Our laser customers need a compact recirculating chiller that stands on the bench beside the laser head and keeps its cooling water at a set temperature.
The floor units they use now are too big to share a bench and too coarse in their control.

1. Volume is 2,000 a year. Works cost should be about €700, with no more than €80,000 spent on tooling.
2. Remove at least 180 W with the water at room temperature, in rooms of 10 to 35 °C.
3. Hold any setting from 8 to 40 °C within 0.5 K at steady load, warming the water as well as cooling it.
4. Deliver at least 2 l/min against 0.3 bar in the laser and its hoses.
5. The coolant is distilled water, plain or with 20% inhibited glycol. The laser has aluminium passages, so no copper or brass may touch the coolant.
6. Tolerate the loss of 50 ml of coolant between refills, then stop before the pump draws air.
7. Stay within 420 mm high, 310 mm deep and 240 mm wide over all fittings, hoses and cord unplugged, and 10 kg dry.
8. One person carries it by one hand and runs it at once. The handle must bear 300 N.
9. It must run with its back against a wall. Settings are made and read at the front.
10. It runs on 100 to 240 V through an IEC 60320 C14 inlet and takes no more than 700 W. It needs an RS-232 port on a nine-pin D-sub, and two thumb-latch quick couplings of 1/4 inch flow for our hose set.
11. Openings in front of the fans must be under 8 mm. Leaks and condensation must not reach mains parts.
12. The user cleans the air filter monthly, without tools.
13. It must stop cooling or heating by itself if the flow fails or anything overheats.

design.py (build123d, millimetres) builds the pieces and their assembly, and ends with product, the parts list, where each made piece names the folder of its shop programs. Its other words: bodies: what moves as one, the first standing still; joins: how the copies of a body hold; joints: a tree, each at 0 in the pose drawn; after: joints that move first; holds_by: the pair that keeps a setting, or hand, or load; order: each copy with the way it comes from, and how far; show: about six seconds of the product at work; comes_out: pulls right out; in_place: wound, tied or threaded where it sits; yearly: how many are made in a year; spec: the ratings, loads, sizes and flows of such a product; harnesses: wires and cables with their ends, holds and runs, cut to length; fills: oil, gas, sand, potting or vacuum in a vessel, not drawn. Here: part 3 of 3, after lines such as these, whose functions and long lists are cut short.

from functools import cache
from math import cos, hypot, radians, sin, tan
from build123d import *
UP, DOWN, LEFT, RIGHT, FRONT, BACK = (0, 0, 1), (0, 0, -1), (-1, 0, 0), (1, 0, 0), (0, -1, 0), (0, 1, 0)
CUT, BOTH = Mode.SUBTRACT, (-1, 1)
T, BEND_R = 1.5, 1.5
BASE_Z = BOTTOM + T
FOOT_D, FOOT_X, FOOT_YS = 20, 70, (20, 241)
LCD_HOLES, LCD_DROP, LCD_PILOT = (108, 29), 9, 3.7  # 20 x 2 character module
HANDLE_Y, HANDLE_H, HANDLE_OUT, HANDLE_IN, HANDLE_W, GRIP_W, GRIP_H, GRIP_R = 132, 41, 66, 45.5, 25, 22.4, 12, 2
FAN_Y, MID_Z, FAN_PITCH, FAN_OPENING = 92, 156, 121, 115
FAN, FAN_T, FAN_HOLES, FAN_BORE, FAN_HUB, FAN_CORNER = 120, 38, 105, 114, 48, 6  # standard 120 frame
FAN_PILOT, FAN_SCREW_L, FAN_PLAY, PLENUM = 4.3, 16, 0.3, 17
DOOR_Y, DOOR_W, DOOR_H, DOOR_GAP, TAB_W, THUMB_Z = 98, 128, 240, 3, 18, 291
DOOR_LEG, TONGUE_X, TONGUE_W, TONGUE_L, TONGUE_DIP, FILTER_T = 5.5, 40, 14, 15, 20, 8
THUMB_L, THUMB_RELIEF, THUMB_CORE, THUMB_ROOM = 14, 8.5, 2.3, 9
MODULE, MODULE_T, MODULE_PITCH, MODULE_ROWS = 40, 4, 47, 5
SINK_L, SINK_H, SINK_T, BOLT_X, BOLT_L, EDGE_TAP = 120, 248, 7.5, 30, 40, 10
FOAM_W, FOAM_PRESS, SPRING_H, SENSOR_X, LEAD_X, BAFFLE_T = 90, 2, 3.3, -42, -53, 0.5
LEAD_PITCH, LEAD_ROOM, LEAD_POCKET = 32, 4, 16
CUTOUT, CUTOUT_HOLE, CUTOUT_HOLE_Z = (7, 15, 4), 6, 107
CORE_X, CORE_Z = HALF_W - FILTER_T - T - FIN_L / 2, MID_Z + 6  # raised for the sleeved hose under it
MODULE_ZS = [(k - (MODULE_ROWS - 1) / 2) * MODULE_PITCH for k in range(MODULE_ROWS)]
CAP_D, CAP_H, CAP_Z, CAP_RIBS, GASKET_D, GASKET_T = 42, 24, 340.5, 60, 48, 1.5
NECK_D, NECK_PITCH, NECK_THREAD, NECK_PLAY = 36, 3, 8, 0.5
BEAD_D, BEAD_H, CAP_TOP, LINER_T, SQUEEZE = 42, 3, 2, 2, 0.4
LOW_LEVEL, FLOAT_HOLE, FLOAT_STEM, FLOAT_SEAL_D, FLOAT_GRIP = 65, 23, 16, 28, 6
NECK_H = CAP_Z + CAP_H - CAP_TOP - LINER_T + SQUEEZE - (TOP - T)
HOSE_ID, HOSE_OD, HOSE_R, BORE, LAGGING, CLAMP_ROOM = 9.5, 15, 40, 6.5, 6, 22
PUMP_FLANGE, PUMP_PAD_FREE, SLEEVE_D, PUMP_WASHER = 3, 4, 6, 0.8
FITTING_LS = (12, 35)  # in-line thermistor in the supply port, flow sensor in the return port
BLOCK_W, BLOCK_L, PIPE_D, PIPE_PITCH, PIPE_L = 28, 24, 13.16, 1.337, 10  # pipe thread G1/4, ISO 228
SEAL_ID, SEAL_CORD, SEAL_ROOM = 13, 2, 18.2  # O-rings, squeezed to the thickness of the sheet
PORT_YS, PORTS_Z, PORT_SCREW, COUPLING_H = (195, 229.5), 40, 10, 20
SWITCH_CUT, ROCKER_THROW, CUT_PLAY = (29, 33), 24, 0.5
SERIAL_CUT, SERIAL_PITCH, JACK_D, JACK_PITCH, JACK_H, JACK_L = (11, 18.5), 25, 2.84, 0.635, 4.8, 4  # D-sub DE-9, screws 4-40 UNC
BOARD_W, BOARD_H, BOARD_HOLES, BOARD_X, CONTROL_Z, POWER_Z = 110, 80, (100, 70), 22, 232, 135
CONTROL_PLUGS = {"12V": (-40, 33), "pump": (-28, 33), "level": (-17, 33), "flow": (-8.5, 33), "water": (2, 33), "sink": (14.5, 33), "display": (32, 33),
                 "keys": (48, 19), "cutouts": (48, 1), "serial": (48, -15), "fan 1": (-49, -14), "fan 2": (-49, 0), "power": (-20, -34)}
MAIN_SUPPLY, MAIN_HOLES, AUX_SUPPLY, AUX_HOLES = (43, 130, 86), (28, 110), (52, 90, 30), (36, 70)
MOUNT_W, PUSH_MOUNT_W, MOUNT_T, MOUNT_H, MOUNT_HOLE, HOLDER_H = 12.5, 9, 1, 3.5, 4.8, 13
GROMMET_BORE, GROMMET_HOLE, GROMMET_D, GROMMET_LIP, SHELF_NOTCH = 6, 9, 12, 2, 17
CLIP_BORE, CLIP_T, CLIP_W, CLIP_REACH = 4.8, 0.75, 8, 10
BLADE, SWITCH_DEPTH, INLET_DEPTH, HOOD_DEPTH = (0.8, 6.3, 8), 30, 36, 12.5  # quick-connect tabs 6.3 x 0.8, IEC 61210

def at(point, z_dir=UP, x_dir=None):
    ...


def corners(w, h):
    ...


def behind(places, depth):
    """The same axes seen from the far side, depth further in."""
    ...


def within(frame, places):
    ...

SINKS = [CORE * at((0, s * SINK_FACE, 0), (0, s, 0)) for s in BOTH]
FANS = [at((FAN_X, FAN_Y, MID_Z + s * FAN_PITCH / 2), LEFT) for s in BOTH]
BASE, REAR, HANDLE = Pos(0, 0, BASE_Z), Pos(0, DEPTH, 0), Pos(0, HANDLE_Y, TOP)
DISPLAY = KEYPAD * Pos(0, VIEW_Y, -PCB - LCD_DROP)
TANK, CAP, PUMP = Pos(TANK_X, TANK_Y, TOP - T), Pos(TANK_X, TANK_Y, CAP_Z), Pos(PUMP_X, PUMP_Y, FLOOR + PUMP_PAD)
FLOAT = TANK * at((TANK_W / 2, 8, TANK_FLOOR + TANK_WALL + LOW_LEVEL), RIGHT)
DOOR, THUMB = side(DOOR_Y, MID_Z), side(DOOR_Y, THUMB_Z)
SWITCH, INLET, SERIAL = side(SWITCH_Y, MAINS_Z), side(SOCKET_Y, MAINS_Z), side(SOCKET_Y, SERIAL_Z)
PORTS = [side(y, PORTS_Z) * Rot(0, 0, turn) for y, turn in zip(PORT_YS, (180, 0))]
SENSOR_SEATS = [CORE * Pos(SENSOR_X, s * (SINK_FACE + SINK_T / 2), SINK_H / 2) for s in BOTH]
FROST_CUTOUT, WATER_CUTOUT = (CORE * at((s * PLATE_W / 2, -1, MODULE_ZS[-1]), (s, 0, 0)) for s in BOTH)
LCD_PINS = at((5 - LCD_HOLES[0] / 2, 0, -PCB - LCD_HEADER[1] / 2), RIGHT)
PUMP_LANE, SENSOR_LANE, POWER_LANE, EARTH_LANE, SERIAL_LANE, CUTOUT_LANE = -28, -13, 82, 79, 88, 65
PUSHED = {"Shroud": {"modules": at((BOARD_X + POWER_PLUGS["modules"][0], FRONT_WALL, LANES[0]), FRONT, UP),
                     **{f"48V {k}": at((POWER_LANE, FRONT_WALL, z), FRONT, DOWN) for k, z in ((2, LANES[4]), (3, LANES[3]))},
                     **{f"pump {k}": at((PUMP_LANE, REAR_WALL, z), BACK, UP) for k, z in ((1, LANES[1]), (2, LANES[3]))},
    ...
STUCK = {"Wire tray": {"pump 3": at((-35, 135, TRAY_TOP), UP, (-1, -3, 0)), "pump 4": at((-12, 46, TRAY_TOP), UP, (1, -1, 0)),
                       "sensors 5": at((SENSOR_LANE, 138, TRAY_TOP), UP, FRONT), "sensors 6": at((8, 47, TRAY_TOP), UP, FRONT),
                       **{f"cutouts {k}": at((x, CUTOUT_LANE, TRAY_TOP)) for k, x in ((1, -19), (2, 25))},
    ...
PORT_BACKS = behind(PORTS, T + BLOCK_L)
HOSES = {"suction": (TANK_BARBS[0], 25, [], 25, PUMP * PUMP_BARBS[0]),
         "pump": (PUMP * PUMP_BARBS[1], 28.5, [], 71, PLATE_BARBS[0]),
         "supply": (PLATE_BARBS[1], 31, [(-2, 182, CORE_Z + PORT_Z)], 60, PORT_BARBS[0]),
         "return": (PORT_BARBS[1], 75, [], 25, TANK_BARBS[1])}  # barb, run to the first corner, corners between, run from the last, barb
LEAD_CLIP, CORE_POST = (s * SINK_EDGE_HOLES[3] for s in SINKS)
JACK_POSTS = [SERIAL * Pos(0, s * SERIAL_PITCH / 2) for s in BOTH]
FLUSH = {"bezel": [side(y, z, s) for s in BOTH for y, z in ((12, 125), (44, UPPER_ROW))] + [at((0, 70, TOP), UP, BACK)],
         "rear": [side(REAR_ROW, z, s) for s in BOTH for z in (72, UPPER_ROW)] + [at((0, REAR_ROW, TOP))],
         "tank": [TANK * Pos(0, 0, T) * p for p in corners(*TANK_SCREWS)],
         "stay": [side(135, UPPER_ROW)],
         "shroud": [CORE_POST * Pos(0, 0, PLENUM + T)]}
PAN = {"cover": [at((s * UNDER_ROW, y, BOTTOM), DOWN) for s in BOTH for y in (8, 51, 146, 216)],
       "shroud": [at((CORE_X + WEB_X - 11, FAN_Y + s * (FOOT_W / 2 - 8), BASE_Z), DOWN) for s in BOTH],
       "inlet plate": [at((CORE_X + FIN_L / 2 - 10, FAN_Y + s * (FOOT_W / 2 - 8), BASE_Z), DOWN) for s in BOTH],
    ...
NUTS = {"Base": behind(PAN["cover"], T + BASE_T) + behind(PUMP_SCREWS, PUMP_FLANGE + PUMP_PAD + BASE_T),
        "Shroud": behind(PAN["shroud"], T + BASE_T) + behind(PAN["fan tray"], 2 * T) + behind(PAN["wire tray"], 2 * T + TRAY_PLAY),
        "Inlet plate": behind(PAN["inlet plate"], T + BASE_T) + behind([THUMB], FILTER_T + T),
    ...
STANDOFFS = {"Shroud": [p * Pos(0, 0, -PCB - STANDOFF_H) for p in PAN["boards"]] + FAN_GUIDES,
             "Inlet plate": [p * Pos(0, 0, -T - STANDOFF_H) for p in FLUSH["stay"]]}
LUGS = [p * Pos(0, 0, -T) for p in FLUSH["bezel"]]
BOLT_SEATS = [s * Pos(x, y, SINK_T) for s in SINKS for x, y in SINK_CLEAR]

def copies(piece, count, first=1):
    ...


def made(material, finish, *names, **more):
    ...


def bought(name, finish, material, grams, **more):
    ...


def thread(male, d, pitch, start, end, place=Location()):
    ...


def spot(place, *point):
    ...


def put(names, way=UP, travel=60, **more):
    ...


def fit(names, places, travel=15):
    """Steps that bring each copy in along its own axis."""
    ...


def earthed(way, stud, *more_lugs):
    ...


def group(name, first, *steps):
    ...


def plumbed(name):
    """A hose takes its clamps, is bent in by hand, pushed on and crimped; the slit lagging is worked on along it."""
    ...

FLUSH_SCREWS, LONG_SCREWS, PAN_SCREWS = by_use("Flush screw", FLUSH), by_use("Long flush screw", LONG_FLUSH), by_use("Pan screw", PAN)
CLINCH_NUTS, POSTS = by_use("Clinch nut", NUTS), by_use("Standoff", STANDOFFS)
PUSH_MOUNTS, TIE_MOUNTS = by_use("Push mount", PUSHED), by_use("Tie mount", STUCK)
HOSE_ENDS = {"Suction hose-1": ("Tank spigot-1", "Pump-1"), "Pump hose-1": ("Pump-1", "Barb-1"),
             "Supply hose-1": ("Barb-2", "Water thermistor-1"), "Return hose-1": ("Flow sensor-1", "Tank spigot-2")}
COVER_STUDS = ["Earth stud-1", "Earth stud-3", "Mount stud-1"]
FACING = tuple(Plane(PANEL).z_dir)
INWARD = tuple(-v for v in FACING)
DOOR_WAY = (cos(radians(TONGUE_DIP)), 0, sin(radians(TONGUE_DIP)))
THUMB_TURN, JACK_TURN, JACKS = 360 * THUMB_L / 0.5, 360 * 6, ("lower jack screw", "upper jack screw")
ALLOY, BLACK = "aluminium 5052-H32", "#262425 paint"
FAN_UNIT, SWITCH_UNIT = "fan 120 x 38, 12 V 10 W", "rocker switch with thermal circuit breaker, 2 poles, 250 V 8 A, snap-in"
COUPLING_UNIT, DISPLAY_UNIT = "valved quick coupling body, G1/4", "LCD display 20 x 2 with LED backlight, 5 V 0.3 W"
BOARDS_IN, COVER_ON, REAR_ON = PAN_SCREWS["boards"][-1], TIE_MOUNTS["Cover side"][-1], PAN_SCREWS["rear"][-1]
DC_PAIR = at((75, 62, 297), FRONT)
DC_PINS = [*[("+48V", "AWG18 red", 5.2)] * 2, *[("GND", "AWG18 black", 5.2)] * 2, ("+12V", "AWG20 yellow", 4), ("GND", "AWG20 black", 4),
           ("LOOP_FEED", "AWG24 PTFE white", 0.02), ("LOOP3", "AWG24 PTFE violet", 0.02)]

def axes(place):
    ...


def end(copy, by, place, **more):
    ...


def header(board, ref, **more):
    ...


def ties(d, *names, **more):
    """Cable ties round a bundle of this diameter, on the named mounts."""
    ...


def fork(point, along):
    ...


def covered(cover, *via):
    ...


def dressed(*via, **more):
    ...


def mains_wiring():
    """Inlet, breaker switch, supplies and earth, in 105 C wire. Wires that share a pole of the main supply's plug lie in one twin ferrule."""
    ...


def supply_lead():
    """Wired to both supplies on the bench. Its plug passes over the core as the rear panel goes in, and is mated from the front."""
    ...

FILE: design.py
def core_loom():
    """Feeds both boards. The three cut-outs and a contact of the control board lie in series in the main supply's enable loop, so that the relays never break the current."""
    pins, loop = ("48V.2", "48V.2", "48V.1", "48V.1", "12V.1", "12V.2", "hot.1", "loop.6"), ("AWG24 PTFE white", 0.02)  # twin ferrules at the power board
    on_plate = lambda place: at(spot(place, 0, 0, CUTOUT[2] / 2), UP, BACK) * Pos(0, 0, CUTOUT[1] / 2)
    z = CORE_Z + CUTOUT_HOLE_Z
    return {"name": "Core loom", "after": BOARDS_IN,
            "ends": {"dc": {"by": "Mini-Fit 2x4", **axes(DC_PAIR), "mates": "Supply lead.dc", "after": REAR_ON},
                     "48V": header("Power", "J1"), "12V": header("Control", "J1"), "loop": header("Control", "J13", fitted_in_place=True), "sink": header("Control", "J6"),
                     "hot": end("Thermal cutout-1", "lead", SENSOR_SEATS[0] * at((-16.4, 0, 2), LEFT), pitch=2),
                     "ntc": end("Sink thermistor-1", "lead", SENSOR_SEATS[1] * at((-12.4, 0, 2), LEFT), pitch=1.2),
                     "frost": end("Frost cutout-1", "lead", on_plate(FROST_CUTOUT), pitch=2), "water": end("Water cutout-1", "lead", on_plate(WATER_CUTOUT), pitch=2),
                     "splice": {"by": "splice", "at": (44, CUTOUT_LANE, 294), "along": RIGHT}},
            "holds": {**ties(6.5, "48V 1", "48V 2", "48V 3"), **ties(3.5, "12V 1", "12V 2"), **ties(3, "cutouts 1", "cutouts 2"),
                      "fork": fork((78, 31, 295), (0, -1, -0.4)), "tee": fork((60, 56, 293), FRONT)},
            "runs": [["dc", 21, "fork", 25, "48V 1"], covered("twisted", "48V 1", 47, "48V 2", 47, "48V 3", 61, (88, 15, 146), "48V"),
                     ["48V 1", 65, (82, 7, 255), (76, 0, 238), "loop"],
                     covered("twisted", "fork", 46, (68, 19, 287), "12V 1", 46, "12V 2", 58, (-22, 12, 277), (-26, -2, 268), "12V"),
                     dressed("hot", 31, (-34, 78, 292), (-31, 71, 297), "cutouts 1"), dressed("ntc", 58, (-32, 104, 292), (-35, 80, 298), (-30, 68, 297), "cutouts 1"),
                     ["frost", 88, (-5, FAN_Y, z), (-18, FAN_Y, z), (-24.5, FAN_Y, 278), (-24.5, FAN_Y, 290), (-28, 78, 297), "cutouts 1"],
                     ["cutouts 1", 45, (2, CUTOUT_LANE, 291.5), "cutouts 2", 19, "splice", 21, "tee", 35, "fork"],
                     ["water", 90, (62, FAN_Y, z), (74, FAN_Y, z), (79, FAN_Y, 278), (76, 90, 290), (64, 76, 293), "tee"],
                     covered("twisted", "cutouts 2", 92, (36, 52, 293), *over_edge("sink"), "sink")],
            "wires": [*[[net, f"dc.{k}", pin, *wire] for k, (pin, (net, *wire)) in enumerate(zip(pins, DC_PINS), 1)],
                      ["LOOP0", "hot.2", "splice.1", *loop], ["LOOP0", "splice.1", "water.1", *loop], ["LOOP1", "water.2", "loop.1", *loop],
                      ["LOOP1", "loop.3", "frost.1", *loop], ["LOOP2", "frost.2", "loop.4", *loop],
                      ["T_SINK", "ntc.1", "sink.2", "AWG26 PTFE grey"], ["GND", "ntc.2", "sink.4", "AWG26 PTFE grey"]]}


def over_edge(name):
    """Under the display and round the tray's bend, to a plug in the control board's top row."""
    x = BOARD_X + CONTROL_PLUGS[name][0]
    return [(x, 28, 292), (x, 12, 284), (x, 1, 272)]


def module_strings():
    """Two strings of five, joined by sealed butt splices outside the foam. The rear modules lie turned over, so that their string runs upward.
    The four outer leads go on to the power board, two to a twin ferrule."""
    seats = [s * Pos(0, z, -MODULE_T / 2) for s in SINKS for z in MODULE_ZS]
    red, black = ("AWG20 silicone red", 5.2), ("AWG20 silicone black", 5.2)
    lead = lambda k, pole: end(f"Peltier module-{k}", "lead", seats[k - 1] * at((-MODULE / 2, pole * LEAD_PITCH / 2, 0), LEFT))
    slit = lambda k, pole: [spot(seats[k - 1], -x, pole * y, 0) for x, y in ((28, 9), (37, 1), (FOAM_W / 2, 1))]
    links = [{"name": f"Module link {k}-{k + 1}", "after": "Core post-1",
              "ends": {"plus": lead(k, 1), "minus": lead(k + 1, -1), "splice": {"by": "splice", "at": spot(seats[k - 1], LEAD_X, MODULE_PITCH / 2, -2), "along": UP}},
              "runs": [dressed("plus", 55, *slit(k, 1), "splice"), dressed("minus", 55, *slit(k + 1, -1), "splice")],
              "wires": [[f"LINK{k}", "plus.1", "splice.1", *red], [f"LINK{k}", "splice.1", "minus.1", *black]]} for k in range(1, 10) if k != MODULE_ROWS]
    return [*links,
            {"name": "Module feed", "after": "Lead clip-1",
             "ends": {"front +": lead(5, 1), "front -": lead(1, -1), "rear +": lead(10, 1), "rear -": lead(6, -1),
                      "out": header("Power", "J2", after=BOARDS_IN, fitted_in_place=True)},
             "holds": {"clip": {"by": "Lead clip-1", "at": spot(LEAD_CLIP, 0, CLIP_REACH, CLIP_BORE / 2 + CLIP_T), "along": DOWN},
                       "top": fork((-31, FAN_Y, 238), DOWN), "foot": fork((CORE_X + LEAD_X, FAN_Y, 50), DOWN), **ties(5.5, "modules", after=BOARDS_IN)},
             "runs": [dressed("front +", 58, *slit(5, 1), "top"), dressed("rear -", 58, *slit(6, -1), "top"),
                      covered("sleeve", "top", 71, (-34, 91, 203), "clip", 120, (-33, 91, 100), "foot"),
                      dressed("front -", 52, *slit(1, -1), "foot"), dressed("rear +", 52, *slit(10, 1), "foot"),
                      covered("sleeve", "foot", 106, (-24.5, FAN_Y, 34), (-22, 75, 24), (-14, 32, 26), "modules", 52, "out")],
             "wires": [[net, f"{string} {pole}.1", f"out.{pin}", *wire] for string in ("front", "rear") for net, pole, pin, wire in (("OUT1", "+", 1, red), ("OUT2", "-", 2, black))]}]


def board_link():
    return {"name": "Board link", "after": BOARDS_IN, "ends": {"control": header("Control", "J10"), "power": header("Power", "J3")},
            "runs": [["control", 55, (2, -7, 183), "power"]],
            "wires": [[net, f"control.{k}", f"power.{k}", f"AWG24 {colour}"]
                      for k, (net, colour) in enumerate((("GND", "black"), ("PWM", "orange"), ("HEAT", "yellow"), ("CURRENT", "grey")), 1)]}


def pump_lead():
    """Tied up the shroud and over the tray before the cover goes on, in a lane of its own."""
    return {"name": "Pump lead", "after": "Pump screw-4",
            "ends": {"pump": end("Pump-1", "lead", PUMP * at((0, -23, 10), FRONT), pitch=2), "board": header("Control", "J2")},
            "holds": ties(3.1, "pump 1", "pump 2", "pump 3", "pump 4"),
            "runs": [dressed("pump", 104, (-65, 166, 21), (-44, 163, 25), (PUMP_LANE, 163, 48), "pump 1", 94, "pump 2",
                             134, (PUMP_LANE, 164, 287), (-29, 157, 295), "pump 3", 110, (-43, 105, 293), (-42, 62, 293), (-22, 53, 293), "pump 4",
                             66, *over_edge("pump"), "board", cover="twisted")],
            "wires": [["+12V", "board.2", "pump.1", "AWG22 red", 1.5], ["PUMP_LOW", "board.3", "pump.2", "AWG22 black", 1.5]]}


def sensor_leads():
    """The cover's three sensors keep their own leads up to the control board, so that no plug lies in the wet bay."""
    return {"name": "Sensor leads", "after": COVER_ON,
            "ends": {"ntc": end("Water thermistor-1", "lead", PORT_BACKS[0] * at((0, 10.5, FITTING_LS[0] / 2), BACK), pitch=1.2),
                     "turbine": end("Flow sensor-1", "lead", PORT_BACKS[1] * at((0, -10.5, FITTING_LS[1] / 2), FRONT), pitch=1.2),
                     "float": end("Float switch-1", "lead", FLOAT * Pos(0, 0, 19), pitch=1.5),
                     "water": header("Control", "J7"), "flow": header("Control", "J12"), "level": header("Control", "J5")},
            "holds": ties(4, *[f"sensors {k}" for k in range(1, 7)]),
            "runs": [covered("twisted", "ntc", 52, (66, 186, 56), (60, 168, 47), "sensors 1"),
                     covered("twisted", "turbine", 82, (55, 220, 56), (56, 190, 54), (56, 169, 46), "sensors 1"),
                     covered("spiral", "sensors 1", 74, (12, 164, 58), "sensors 2", 94, "sensors 3", 48, "sensors 4", 85, (-15, 164, 282), (-16, 155, 294), "sensors 5",
                             95, (-12, 90, 298), (2, 66, 298), "sensors 6"),
                     covered("twisted", "float", 110, (-2, 213, 302), (-12, 200, 316), (-19, 170, 312), "sensors 5"),
                     *[covered("twisted", "sensors 6", length, *over_edge(name), name) for name, length in (("water", 72), ("flow", 68), ("level", 68))]],
            "wires": [["T_WATER", "ntc.1", "water.2", "AWG26 blue"], ["GND", "ntc.2", "water.3", "AWG26 white"],
                      ["+5V", "turbine.1", "flow.1", "AWG26 red", 0.02], ["FLOW", "turbine.2", "flow.2", "AWG26 yellow"], ["GND", "turbine.3", "flow.3", "AWG26 black", 0.02],
                      ["LEVEL", "float.1", "level.1", "AWG24 grey"], ["GND", "float.2", "level.2", "AWG24 grey"]]}


def fan_leads():
    """Tied to the fan tray's ear, so that they draw out with it."""
    return {"name": "Fan leads", "after": "Fan collar-1",
            "ends": {**{f"fan {k}": end(f"Fan-{k}", "lead", f * at((-FAN / 2, s * 42, FAN_T - 6), LEFT), pitch=1.6) for k, f, s in zip((1, 2), FANS, BOTH)},
                     **{f"plug {k}": header("Control", f"J{k + 2}", after=PAN_SCREWS["fan tray"][-1]) for k in (1, 2)}},
            "holds": ties(3.8, "fans"),
            "runs": [covered("twisted", "fan 1", 115, (-83, 20, 152), (-83, 17, 215), "fans", 58, (-44, 8, 224), (-34, 0, 219), "plug 1"),
                     covered("twisted", "fan 2", 75, (-79, 23, 186), (-78, 19, 218), "fans", 56, (-44, 10, 234), (-34, 0, 232), "plug 2")],
            "wires": [[net, f"plug {k}.{pin}", f"fan {k}.{pin}", f"AWG22 {colour}", 0.85] for k in (1, 2) for net, pin, colour in (("+12V", 1, "red"), ("FAN_LOW", 2, "black"))]}


def serial_lead():
    """A screened cable, tied along the cover's side and roof before the cover goes on. The socket is wired as DCE; the screen ends on its shell."""
    cores = (("TXD", "2", "1", "yellow"), ("RXD", "3", "2", "orange"), ("GND", "5", "3", "white"))  # no mains colours, as it starts in the mains bay
    return {"name": "Serial lead", "after": "Jack post-2",
            "ends": {"socket": end("Serial socket-1", "mould", SERIAL * at((0, 9, 3.5 - T - HOOD_DEPTH), BACK)),
                     "strip": {"by": "strip", "at": spot(STUCK["Cover side"]["serial 5"], 16, 0, MOUNT_H + 2), "along": DOWN}, "board": header("Control", "J9", after=COVER_ON)},
            "holds": {**ties(4, "serial 1", "serial 2", "serial 3", "serial 4"), **ties(4, "serial 5", after=COVER_ON)},
            "runs": [["socket", 43, "serial 1", 85, "serial 2", 73, (90, 217, 321), "serial 3", 97, (SERIAL_LANE, HANDLE_Y, 326), "serial 4",
                      114, (88, 50, 316), (89, 18, 286), "serial 5", 16, "strip"],
                     ["strip", 52, (86, 2, 224), (76, -1, 217), "board"]],
            "cables": [{"kind": "3x0.14 screened cable", "from": "socket", "to": "strip", "cores": cores}],
            "wires": [[net, f"strip.{pin}", f"board.{pin}", f"0.14 mm2 {colour}"] for net, _, pin, colour in cores]}


def panel_loom():
    """Display and keys. Its loop hangs in the bezel's bow, and lets the bezel stand 120 in front of the case."""
    lcd = (("GND", 1, "black"), ("+5V", 2, "red"), ("CONTRAST", 3, "orange"), ("RS", 4, "yellow"), ("GND", 5, "black"), ("EN", 6, "green"),
           ("D4", 11, "blue"), ("D5", 12, "violet"), ("D6", 13, "grey"), ("D7", 14, "white"), ("LAMP", 15, "brown"), ("GND", 16, "black"))  # HD44780, four bits
    keys = (("RUN", "brown"), ("UP", "orange"), ("DOWN", "yellow"), ("MENU", "green"), ("GND", "black"))
    return {"name": "Panel loom", "after": "Display screw-4",
            "ends": {"lcd": end("Display-1", "Dupont 2x8", DISPLAY * LCD_PINS), "pad": header("Key", "J1"), "display": header("Control", "J11"), "keys": header("Control", "J8")},
            "holds": {**ties(5.5, "panel 1", "panel 2"), "fork": fork((58, -8, 232), UP)},
            "runs": [dressed("lcd", 112, (-20, 50, 307), (-32, 68, 309), (-60, 64, 305), (-71, 52, 300), (-70, 32, 294), "panel 1"), ["pad", 45, (-66, 43, 302), (-66, 32, 298), "panel 1"],
                     covered("braid", "panel 1", 92, (-56, -6, 264), (-30, -13, 251), "panel 2", 130, (20, -12, 228), (38, -10, 198), (56, -8, 212), "fork"),
                     ["fork", 48, (54, -5, 258), "display"], ["fork", 38, (66, -4, 248), "keys"]],
            "wires": [*[[net, f"display.{k}", f"lcd.{pin}", f"AWG26 {colour}", 0.06] for k, (net, pin, colour) in enumerate(lcd, 1)],
                      *[[net, f"keys.{k}", f"pad.{k}", f"AWG26 {colour}"] for k, (net, colour) in enumerate(keys, 1)]]}


product = {
    "name": "Thermoelectric recirculating laser chiller",
    "yearly": 2000,
    "pieces": {
        **made(ALLOY, BLACK, "Cover", "Cover side", "Base", "Rear panel"),
        **made(ALLOY, BLACK, "Filter door", threads=[thread(False, 3, 0.5, 0, T, Pos(0, THUMB_Z - MID_Z))]),
        **made(ALLOY, "aluminium", "Shroud", "Fan tray", "Inlet plate", "Partition", "Tank bracket", "Handle bar", "Wire tray"),
        **made("ABS V0", "#17181a plastic", "Bezel"),
        **made("PA6-GF30", "black plastic", "Handle"),
        **made("PP", "white plastic", "Cap", threads=[thread(False, NECK_D, NECK_PITCH, CAP_H - CAP_TOP - LINER_T - NECK_THREAD, CAP_H - CAP_TOP)]),
        **made("HDPE", "#e4e2da plastic", "Tank", threads=[thread(True, NECK_D, NECK_PITCH, NECK_H - NECK_THREAD - NECK_PITCH, NECK_H)]),
        **made("HDPE", "white plastic", "Tank spigot"),
        **made("aluminium 6061-T6", "aluminium", "Cold plate", "Cold plate lid", "Barb"),  # as bought; brazed and aged again they are nearer T5
        **made("aluminium 6061-T6", "aluminium", "Heat sink base"),
        **made("aluminium 3003 brazing sheet", "aluminium", "Water fin"),
        **made("aluminium 1050-H14", "aluminium", "Air fin"),
        **made("foam", "#30303c foam", "Air filter", "Foam frame", "Foam strip", "Fan collar", "Pump pad", "Shelf seal", "Lead pad"),  # the filter open-cell PU, the others closed-cell EPDM
        **made("rubber EPDM", "black rubber", "Cap liner", "Neck gasket"),
        **made("acetal (POM)", "white plastic", "Port block"),
        **made("brass C360", "brass", "Thumb screw", threads=[thread(True, 3, 0.5, -THUMB_RELIEF, -THUMB_L)]),
        **made("PET", "#f0ebe2 plastic", "Keypad overlay", "Keypad spacer", "Baffle"),
        **made("acrylic", "clear", "Lens"),
        **made("FR4", "green", "Control board", "Power board", "Key board"),
        "Peltier module": bought("Peltier module 40 x 40 x 4, 127 couples, 12 V 6 A, sealed, lapped to 0.02", "white ceramic", "alumina", 24),
        "Fan": bought(FAN_UNIT, "black plastic", "PBT-GF30", 190),
        "Fan rotor": bought(FAN_UNIT, "black plastic", "PBT-GF30", 100),
        "Fan guard": bought("wire finger guard for a 120 frame", "chrome", "steel", 40),
        "Pump": bought("sealless centrifugal pump with spherical motor, 12 V 18 W, 7 m head, 5 m at 3.8 l/min", "black plastic", "PPS-GF40", 220),
        **{name[:-2]: bought("braided silicone hose 9.5 x 15, 5 bar, cut to length", "#d8dcdc plastic", "silicone", 25, tube=HOSE_OD) for name in HOSE_ENDS},
        **{f"{name.title()} lagging": bought("closed-cell EPDM pipe insulation 15 x 6, slit, cut to length", "#30303c foam", "foam", 5) for name in HOSES},
        **{name: bought("closed-cell EPDM insulating tape 50 x 3, wound in layers", "#30303c foam", "foam", grams) for name, grams in (("Tank wrap", 12), ("Plate wrap", 2))},
        "Hose clamp": bought("ear clamp 16.2, closes to 13.1", "stainless steel", "stainless steel 304", 2),
        **{name: bought(f"{unit}, G1/4 to hose barb 3/8", "white plastic", "PP", grams, threads=[thread(True, PIPE_D, PIPE_PITCH, 0, -PIPE_L)]) for name, unit, grams in (
            ("Water thermistor", "in-line fitting with immersed NTC thermistor 10k, 0.1 K", 8), ("Flow sensor", "turbine flow sensor 0.3 to 6 l/min, 5 V", 25))},
        "Coupling": bought(COUPLING_UNIT, "white plastic", "acetal (POM)", 12, threads=[thread(True, PIPE_D, PIPE_PITCH, 0, -T - PIPE_L)]),
        "Coupling latch": bought(COUPLING_UNIT, "stainless steel", "stainless steel 304", 2),
        "Float switch": bought("reed float switch M16, side entry from outside, 50 V 0.5 A", "white plastic", "PP", 15, threads=[thread(True, FLOAT_STEM, 2, -2, 13)]),
        "Float nut": bought("plastic hexagon nut M16", "white plastic", "PP", 2, threads=[thread(False, FLOAT_STEM, 2, 0, 8)]),
        "Float seal": bought("compression grommet 16 for a hole of 23", "black rubber", "rubber EPDM", 2.5),
        "Power switch": bought(SWITCH_UNIT, "#9aa5ad plastic", "PA6 V0", 35),
        "Rocker": bought(SWITCH_UNIT, "black plastic", "PA6 V0", 3),
        "Mains inlet": bought("IEC 60320 C14 inlet with line filter, 250 V 10 A", "black plastic", "PA6 V0", 40),
        "Serial socket": bought("D-sub DE-9 socket with a moulded side-entry lead", "steel", "steel", 8, threads=[thread(False, 3, 0.5, -T, -T - 3, p) for p in within(SERIAL, JACK_POSTS)]),
        "Dust cap": bought("dust cap for DE-9", "#c8284f plastic", "TPE", 1),
        "Jack post": bought("D-sub jack post 4.8 high, M3 to 4-40", "nickel", "steel", 1,
                            threads=[thread(True, 3, 0.5, 0, -5), thread(False, JACK_D, JACK_PITCH, JACK_H, JACK_H - JACK_L - 0.2)]),
        "Jack screw": bought("pan head screw 4-40 x 5/32", "nickel", "steel", 0.5, threads=[thread(True, JACK_D, JACK_PITCH, 0, -JACK_L)]),
        "Core post": bought(f"hexagon spacer M3 x {PLENUM}, male and female", "zinc steel", "steel", 3,
                            threads=[thread(True, 3, 0.5, 0, -6), thread(False, 3, 0.5, PLENUM, PLENUM - 8)]),
        "Fan screw": bought(f"self-tapping fan screw 5 x {FAN_SCREW_L}", "nickel", "steel", 2, threads=[thread(True, 5, -1.6, 0, -FAN_SCREW_L)]),
        "Pump washer": bought("large washer ISO 7093 M3", "zinc steel", "steel", 0.3),
        "Bonding screw": {"bought": "ISO7045 M4x6", "finish": "brass", "material": "brass"},  # for an outside bonding lead
        "Main supply": bought("enclosed power supply, 100-240 V to 48 V 500 W, fused, with enable input and built-in fan", "aluminium", "aluminium", 600,
                              threads=[thread(False, 3, 0.5, 0, 6, p) for p in corners(*MAIN_HOLES)]),
        "Auxiliary supply": bought("enclosed power supply, 100-240 V to 12 V 60 W, fused", "black plastic", "PBT-GF30 V0", 200,
                                   threads=[thread(False, 3, 0.5, 0, 6, p) for p in corners(*AUX_HOLES)]),
        "Thermal cutout": bought("thermostat, opens at 80 C, 48 V 1 A", "black plastic", "PPS-GF40", 2),
        "Water cutout": bought("thermostat, opens at 60 C, 48 V 1 A", "black plastic", "PPS-GF40", 1),
        "Frost cutout": bought("reed thermostat, opens below 1 C, 48 V 0.5 A", "black plastic", "PPS-GF40", 1),
        "Pump sleeve": bought(f"spacer sleeve 3.2 x {SLEEVE_D} x 6", "nickel", "brass", 1),
        "Sink thermistor": bought("NTC thermistor 10k in a ring lug", "tin", "copper", 1),
        "Earth lug": bought("ring terminal M5", "tin", "copper", 1),
        "Tie mount": bought("self-adhesive cable tie mount 12.5 x 12.5, acrylic adhesive", "white plastic", "PA6 V0", 0.3),
        "Push mount": bought(f"push-in cable tie mount for a hole of {MOUNT_HOLE}", "white plastic", "PA6 V0", 0.2),
        "Stud mount": bought("cable tie mount for a weld stud M5", "white plastic", "PA6 V0", 1, threads=[thread(False, 5, 0.8, 0, HOLDER_H - 2)]),
        "Lead clip": bought(f"P-clip {CLIP_BORE}, heat-stabilised nylon", "black plastic", "PA6 V0", 0.3),
        "Grommet": bought(f"cable grommet {GROMMET_BORE} for a hole of {GROMMET_HOLE}", "black rubber", "rubber EPDM", 0.4),
        "Display": bought(DISPLAY_UNIT, "black plastic", "FR4", 35),
        "Display glass": bought(DISPLAY_UNIT, "#6f8a1e plastic", "glass", 10),
        "Key dome": bought("snap dome 12, 3 N", "stainless steel", "stainless spring steel 301", 0.1, flexible=True),
        "Display spacer": bought("solder-in spacer M2.5 x 9", "tin", "brass", 1, threads=[thread(False, 2.5, 0.45, 0, LCD_DROP)]),
        "Disc spring": bought("disc springs DIN 2093 A8, two nests of 4 in series, 840 N", "blackened steel", "spring steel", 0.9),
        "Flush screw": bought("countersunk screw M3x6, small head 5 x 1.25", "stainless steel", "stainless steel 304", 0.4, threads=[thread(True, 3, 0.5, -1.25, -6)]),
        "Long flush screw": bought("countersunk screw M3x10, small head 5 x 1.25", "stainless steel", "stainless steel 304", 0.6, threads=[thread(True, 3, 0.5, -1.25, -10)]),
        "Toothed washer": bought("toothed lock washer DIN 6798 A5.3", "zinc steel", "spring steel", 0.2),
        "Port seal": {"bought": f"ORING {SEAL_ID}x{SEAL_CORD}", "material": "rubber EPDM"},
        **dict.fromkeys(("Earth stud", "Mount stud"), bought("weld stud ISO 13918 PT M5x10", "aluminium", "aluminium", 0.5, threads=[thread(True, 5, 0.8, 0, 10)])),
        **{name: {"bought": size} for name, size in {
            "Pan screw": "ISO7045 M3x6", "Pump screw": "ISO7045 M3x12", "Jack washer": "NYLON M3",
            "Display screw": "ISO7045 M2.5x6", "Handle screw": "ISO7045 M5x16", "Clamp bolt": f"ISO4762 M4x{BOLT_L}", "Handle washer": "DIN137 M5",
            "Earth nut": "ISO4032 M5", "Clinch nut": "CLINCH M3", "Bonding nut": "CLINCH M4", "Standoff": "STANDOFF M3x8",
            "Bezel insert": "INSERT M3x3", "Handle insert": "INSERT M5x8", "Foot": f"FOOT {FOOT_D}x{BASE_Z}"}.items()}},
    "bodies": {"case": [], "lower rotor": ["Fan rotor-1"], "upper rotor": ["Fan rotor-2"], "rocker": ["Rocker-1"], "cap": ["Cap-1", "Cap liner-1"],
               "thumb screw": ["Thumb screw-1"], "door": ["Filter door-1", "Air filter-1"], "dust cap": ["Dust cap-1"],
               **{name: [f"Jack screw-{k}", f"Jack washer-{k}"] for k, name in enumerate(JACKS, 1)},
               "supply latch": ["Coupling latch-1"], "return latch": ["Coupling latch-2"]},
    "joins": [
        *[[name, f"{host}-1", how] for fitted, how in ((CLINCH_NUTS, "press"), (POSTS, "press"), (PUSH_MOUNTS, "snap"), (TIE_MOUNTS, "glue"))
          for host, names in fitted.items() for name in names],
        *[[name, host, how] for names, host, how in (
            (["Bonding nut-1"], "Rear panel-1", "press"), (["Cover side-1"], "Cover-1", "weld"),  # TIG, on a chill bar
            (["Earth stud-2"], "Rear panel-1", "weld"), (COVER_STUDS, "Cover side-1", "weld"), (["Earth stud-4"], "Base-1", "weld"),
            (copies("Bezel insert", len(LUGS)), "Bezel-1", "press"), (copies("Handle insert", 2), "Handle-1", "press"),  # knurled and set hot
            (["Cold plate lid-1", "Water fin-1"], "Cold plate-1", "braze"), (["Water fin-1", *copies("Barb", 2)], "Cold plate lid-1", "braze"),  # in vacuum
            (copies("Air fin", 5), "Heat sink base-1", "glue"), (copies("Air fin", 5, 6), "Heat sink base-2", "glue"),  # thermal epoxy
            (["Frost cutout-1", "Water cutout-1", *copies("Plate wrap", 2)], "Cold plate-1", "glue"), (copies("Foam strip", 2), "Foam frame-2", "glue"),
            (copies("Baffle", 2), "Heat sink base-2", "glue"), (["Fan collar-1"], "Fan tray-1", "glue"), (copies("Foot", 4), "Base-1", "glue"),
            (["Shelf seal-1"], "Partition-1", "glue"), (["Lead pad-1"], "Shroud-1", "glue"), (["Neck gasket-1"], "Cover-1", "glue"), (["Tank wrap-1"], "Tank bracket-1", "glue"),
            (copies("Tank spigot", 2), "Tank-1", "weld"),  # spin welded
            (copies("Display spacer", 4), "Key board-1", "solder"), (["Keypad spacer-1", "Bezel-1"], "Key board-1", "glue"),
            (["Keypad spacer-1", "Lens-1"], "Keypad overlay-1", "glue"), (["Power switch-1"], "Cover side-1", "snap"),
            (["Cap liner-1"], "Cap-1", "press")) for name in names],
        *[[hose, end, "clamp"] for hose, ends in HOSE_ENDS.items() for end in ends],  # by the ear clamps
        *[[name, hose, "crimp"] for k, hose in enumerate(HOSE_ENDS) for name in copies("Hose clamp", 2, 2 * k + 1)]],
    "joints": [
        *[{"name": f"{which} fan", "type": "hinge", "on": "case", "moves": f"{which} rotor", "at": spot(f, 0, 0, FAN_T / 2), "axis": RIGHT} for which, f in zip(("lower", "upper"), FANS)],
        {"name": "switch", "type": "hinge", "on": "case", "moves": "rocker", "at": spot(SWITCH, 0, 0, 2), "axis": FRONT, "range": [0, ROCKER_THROW],
         "holds_by": ["Rocker-1", "Power switch-1"]},
        *[{"name": name, "type": "slide", "on": "case", "moves": name, "at": spot(p, 0, 0, COUPLING_H), "axis": tuple(-Plane(p).x_dir), "range": [0, 2]}
          for name, p in zip(("supply latch", "return latch"), PORTS)],
        *[{"name": name, "type": "screw", "on": "case", "moves": name, "at": spot(p, 0, 0, JACK_H - 2), "axis": RIGHT, "pitch": JACK_PITCH, "range": [0, JACK_TURN],
           "comes_out": True} for name, p in zip(JACKS, JACK_POSTS)],  # they come off with the dust cap, and free the posts for a plug's screws
        {"name": "dust cap", "type": "slide", "on": "case", "moves": "dust cap", "at": spot(SERIAL, 0, 0, 3), "axis": RIGHT, "range": [0, 12],
         "after": dict.fromkeys(JACKS, JACK_TURN), "comes_out": True},
        {"name": "cap", "type": "screw", "on": "case", "moves": "cap", "at": spot(CAP, 0, 0, CAP_H / 2), "axis": UP, "pitch": NECK_PITCH, "range": [0, 1200], "comes_out": True},
        {"name": "thumb screw", "type": "screw", "on": "case", "moves": "thumb screw", "at": spot(THUMB, 0, 0, -FILTER_T - T), "axis": RIGHT, "pitch": 0.5,
         "range": [0, THUMB_TURN], "comes_out": True},  # nine turns free the door; the rest screws it out of the tab
        {"name": "door", "type": "slide", "on": "case", "moves": "door", "at": spot(DOOR, 0, 0, 0), "axis": DOOR_WAY, "range": [0, 100],
         "after": {"thumb screw": THUMB_TURN}, "comes_out": True, "holds_by": "hand"}],  # the hand holds it only once the thumb screw is out
    "harnesses": [*mains_wiring(), supply_lead(), core_loom(), *module_strings(), board_link(), pump_lead(), sensor_leads(), fan_leads(), serial_lead(), panel_loom()],
    "order": [
        # filler AlSi10Mg (4004) is laid in: a frame of 0.1 foil on the land, a wire ring under each barb; a sprung jig holds all in the furnace
        group("cold plate", "Cold plate-1", put("Water fin-1", BACK), put("Cold plate lid-1", BACK), put(copies("Barb", 2), BACK)),
        group("front sink", "Heat sink base-1", put(copies("Air fin", 5), FRONT)),
        group("core", "Heat sink base-2", put(copies("Air fin", 5, 6), BACK), put("Foam frame-2", FRONT), put(copies("Peltier module", 5, 6), FRONT),
              put("@cold plate", FRONT), put(["Frost cutout-1", "Water cutout-1"], FRONT),
              put(copies("Foam strip", 2), FRONT), put("Foam frame-1", FRONT),  # the cut-outs' leads pass strips and grommets before they get their housing
              put(copies("Peltier module", 5), FRONT), put("@front sink", FRONT),
              *fit(copies("Disc spring", 12), BOLT_SEATS, 60), *fit(copies("Clamp bolt", 12), BOLT_SEATS, 90), put("Core post-1", LEFT),
              put(copies("Baffle", 2), LEFT, 150), {"put": copies("Plate wrap", 2), "in_place": "wound"},
              put(["Thermal cutout-1", "Sink thermistor-1"]), put(PAN_SCREWS["sensors"]),
              put("Grommet-1", DOWN), put("Grommet-2"), put("Lead clip-1", LEFT), put(PAN_SCREWS["lead clip"], LEFT)),
        group("wire tray", "Wire tray-1", *fit(TIE_MOUNTS["Wire tray"], STUCK["Wire tray"].values())),
        group("shroud", "Shroud-1", *fit(CLINCH_NUTS["Shroud"], NUTS["Shroud"]), *fit(POSTS["Shroud"], behind(STANDOFFS["Shroud"], 0)),
              *fit(PUSH_MOUNTS["Shroud"], PUSHED["Shroud"].values()), put("Lead pad-1", BACK), put("@core", RIGHT, 200), put(FLUSH_SCREWS["shroud"], LEFT),
              put("@wire tray"), *fit(PAN_SCREWS["wire tray"], PAN["wire tray"]), put(["Control board-1", "Power board-1"], FRONT), put(PAN_SCREWS["boards"], FRONT)),
        group("fans", "Fan tray-1", *[put([f"Fan-{k}", f"Fan rotor-{k}"], RIGHT) for k in (1, 2)], put(copies("Fan guard", 2), LEFT),
              put(copies("Fan screw", 8), LEFT), put(PUSH_MOUNTS["Fan tray"], FRONT), put("Fan collar-1", LEFT)),
        group("inlet plate", "Inlet plate-1", *fit(CLINCH_NUTS["Inlet plate"], NUTS["Inlet plate"]), put(POSTS["Inlet plate"], LEFT)),
        group("float", "Float switch-1", put("Float seal-1", RIGHT), put("Float nut-1", RIGHT)),
        group("tank", "Tank-1", put(copies("Tank spigot", 2), DOWN), put("@float", RIGHT)),

        group("hung tank", "Tank bracket-1", put(CLINCH_NUTS["Tank bracket"], DOWN), put("@tank", RIGHT, 80), {"put": ["Tank wrap-1"], "in_place": "wound"}),
        group("handle", "Handle-1", put(copies("Handle insert", 2), DOWN)),
        group("cover", "Cover-1", put("Cover side-1", DOWN), put(COVER_STUDS, LEFT), put(CLINCH_NUTS["Cover side"], LEFT), put("@handle"), put("Handle bar-1", DOWN),
              put(copies("Handle washer", 2), DOWN), put(copies("Handle screw", 2), DOWN), put("@hung tank", DOWN), put(FLUSH_SCREWS["tank"]), put("Neck gasket-1"),
              put("Stud mount-1", LEFT), put(TIE_MOUNTS["Cover side"][:2], LEFT), put(TIE_MOUNTS["Cover"], DOWN), put(copies("Port block", 2), LEFT), put(LONG_SCREWS["ports"], RIGHT),
              put(copies("Port seal", 2), RIGHT), put(copies("Port seal", 2, 3), LEFT), put(["Water thermistor-1", "Flow sensor-1"], LEFT),
              *[put([f"Coupling-{k}", f"Coupling latch-{k}"], RIGHT) for k in (1, 2)],
              put(["Power switch-1", "Rocker-1"], RIGHT), put("Mains inlet-1", RIGHT), put(LONG_SCREWS["mains"], RIGHT), *earthed(LEFT, 1), put("Serial socket-1", LEFT),
              put(copies("Jack post", 2), RIGHT), put("Dust cap-1", RIGHT), put(copies("Jack washer", 2), RIGHT), put(copies("Jack screw", 2), RIGHT)),
        group("keypad", "Key board-1", put(copies("Display spacer", 4), INWARD), put("Keypad spacer-1", FACING), put(copies("Key dome", 4), FACING),
              put("Keypad overlay-1", FACING), put("Lens-1", INWARD)),
        group("bezel", "Bezel-1", *fit(copies("Bezel insert", len(LUGS)), LUGS), put("@keypad", FACING), *fit(TIE_MOUNTS["Bezel"], STUCK["Bezel"].values()),
              put(["Display-1", "Display glass-1"], INWARD), put(copies("Display screw", 4), INWARD)),
        {"put": ["Base-1"]}, put("Earth stud-4"), put(CLINCH_NUTS["Base"][:8]), put(CLINCH_NUTS["Base"][8:], DOWN), put(copies("Foot", 4), DOWN), *earthed(UP, 4),
        put("@shroud"), put(PAN_SCREWS["shroud"], DOWN),
        put("Pump pad-1"), put("Pump-1"), *[put(copies(f"Pump {name}", 4)) for name in ("sleeve", "washer", "screw")],
        *plumbed("pump"),  # the pincers reach under the core from the open right side
        put("@inlet plate", RIGHT, 4), put(LONG_SCREWS["inlet plate"], RIGHT), put(PAN_SCREWS["inlet plate"], DOWN),
        put("@cover", BACK, 270), put(PAN_SCREWS["cover"], DOWN), put(FLUSH_SCREWS["stay"], RIGHT),
        *earthed(LEFT, 3, 5), put(TIE_MOUNTS["Cover side"][2], LEFT, 10),  # this mount would not pass the inlet plate on the cover
        *plumbed("supply"), *plumbed("suction"), *plumbed("return"), put("@fans", FRONT, 170), put(PAN_SCREWS["fan tray"], FRONT),
        group("partition", "Partition-1", put(CLINCH_NUTS["Partition"], FRONT), put(PUSH_MOUNTS["Partition"], RIGHT), put("Shelf seal-1"),
              put("Auxiliary supply-1", RIGHT), put(PAN_SCREWS["auxiliary supply"], LEFT)),
        group("rear", "Rear panel-1", put("Earth stud-2", FRONT), *fit(CLINCH_NUTS["Rear panel"], NUTS["Rear panel"]), put("Bonding nut-1", FRONT),
              put("Main supply-1", FRONT), put("@partition", FRONT), put([*PAN_SCREWS["main supply"], *PAN_SCREWS["partition"], "Bonding screw-1"], BACK),
              *earthed(FRONT, 2)),  # the rear panel stands 100 behind the case while its earth lug and the two mains plugs go on
        put("@rear", BACK, 100), *fit(FLUSH_SCREWS["rear"], FLUSH["rear"]), put(PAN_SCREWS["rear"], DOWN),
        put("@bezel", FRONT, 100), *fit(FLUSH_SCREWS["bezel"], FLUSH["bezel"]),
        group("door", "Filter door-1", put("Air filter-1", LEFT)), put("@door", DOOR_WAY), put("Thumb screw-1", RIGHT),
        group("cap", "Cap-1", put("Cap liner-1", DOWN)), put("@cap")],
    "show": [{"move": {"cap": 900}, "seconds": 1}, {"move": {"cap": 0}, "seconds": 1}, {"move": {"switch": ROCKER_THROW}, "seconds": 0.4}, {"light": True, "seconds": 0.6},
             {"move": {"lower fan": 2160, "upper fan": 2160}, "seconds": 3, "steady": True}],
    "fills": [{"in": "Tank-1", "of": "water", "litres": 0.3}],
    "spec": {"size": [217, 280, 379], "grams": 8800, "volts": 230, "watts": 625, "bar": 0.7, "range_c": [5, 45], "meets": ["water", "glycol"],
             "wetted": ["Tank-1", "Cap liner-1", "Float switch-1", "Float seal-1", "Pump-1", "Cold plate-1", "Cold plate lid-1", "Water fin-1", *HOSE_ENDS, *copies("Port seal", 4),
                        "Water thermistor-1", "Flow sensor-1", *[name for piece in ("Barb", "Tank spigot", "Port block", "Coupling") for name in copies(piece, 2)]],
             "mates": [*[[name, "G1/4"] for name in copies("Port block", 2)], *[[name, "thumb-latch hose insert, 1/4 inch flow"] for name in copies("Coupling", 2)],
                       ["Mains inlet-1", "IEC 60320 C14"], ["Serial socket-1", "D-sub DE-9"]],
             "flows": [{"of": "water", "bar": 0.7, "in": spot(PORTS[1], 0, 0, 15), "out": spot(PORTS[0], 0, 0, 15), "bore": 6}],
             "loads": [{"on": "Handle-1", "newtons": 360, "way": UP, "at": spot(HANDLE, 0, 0, HANDLE_H - GRIP_H)}, {"in": "Cold plate-1", "bar": 1.5}]},
}
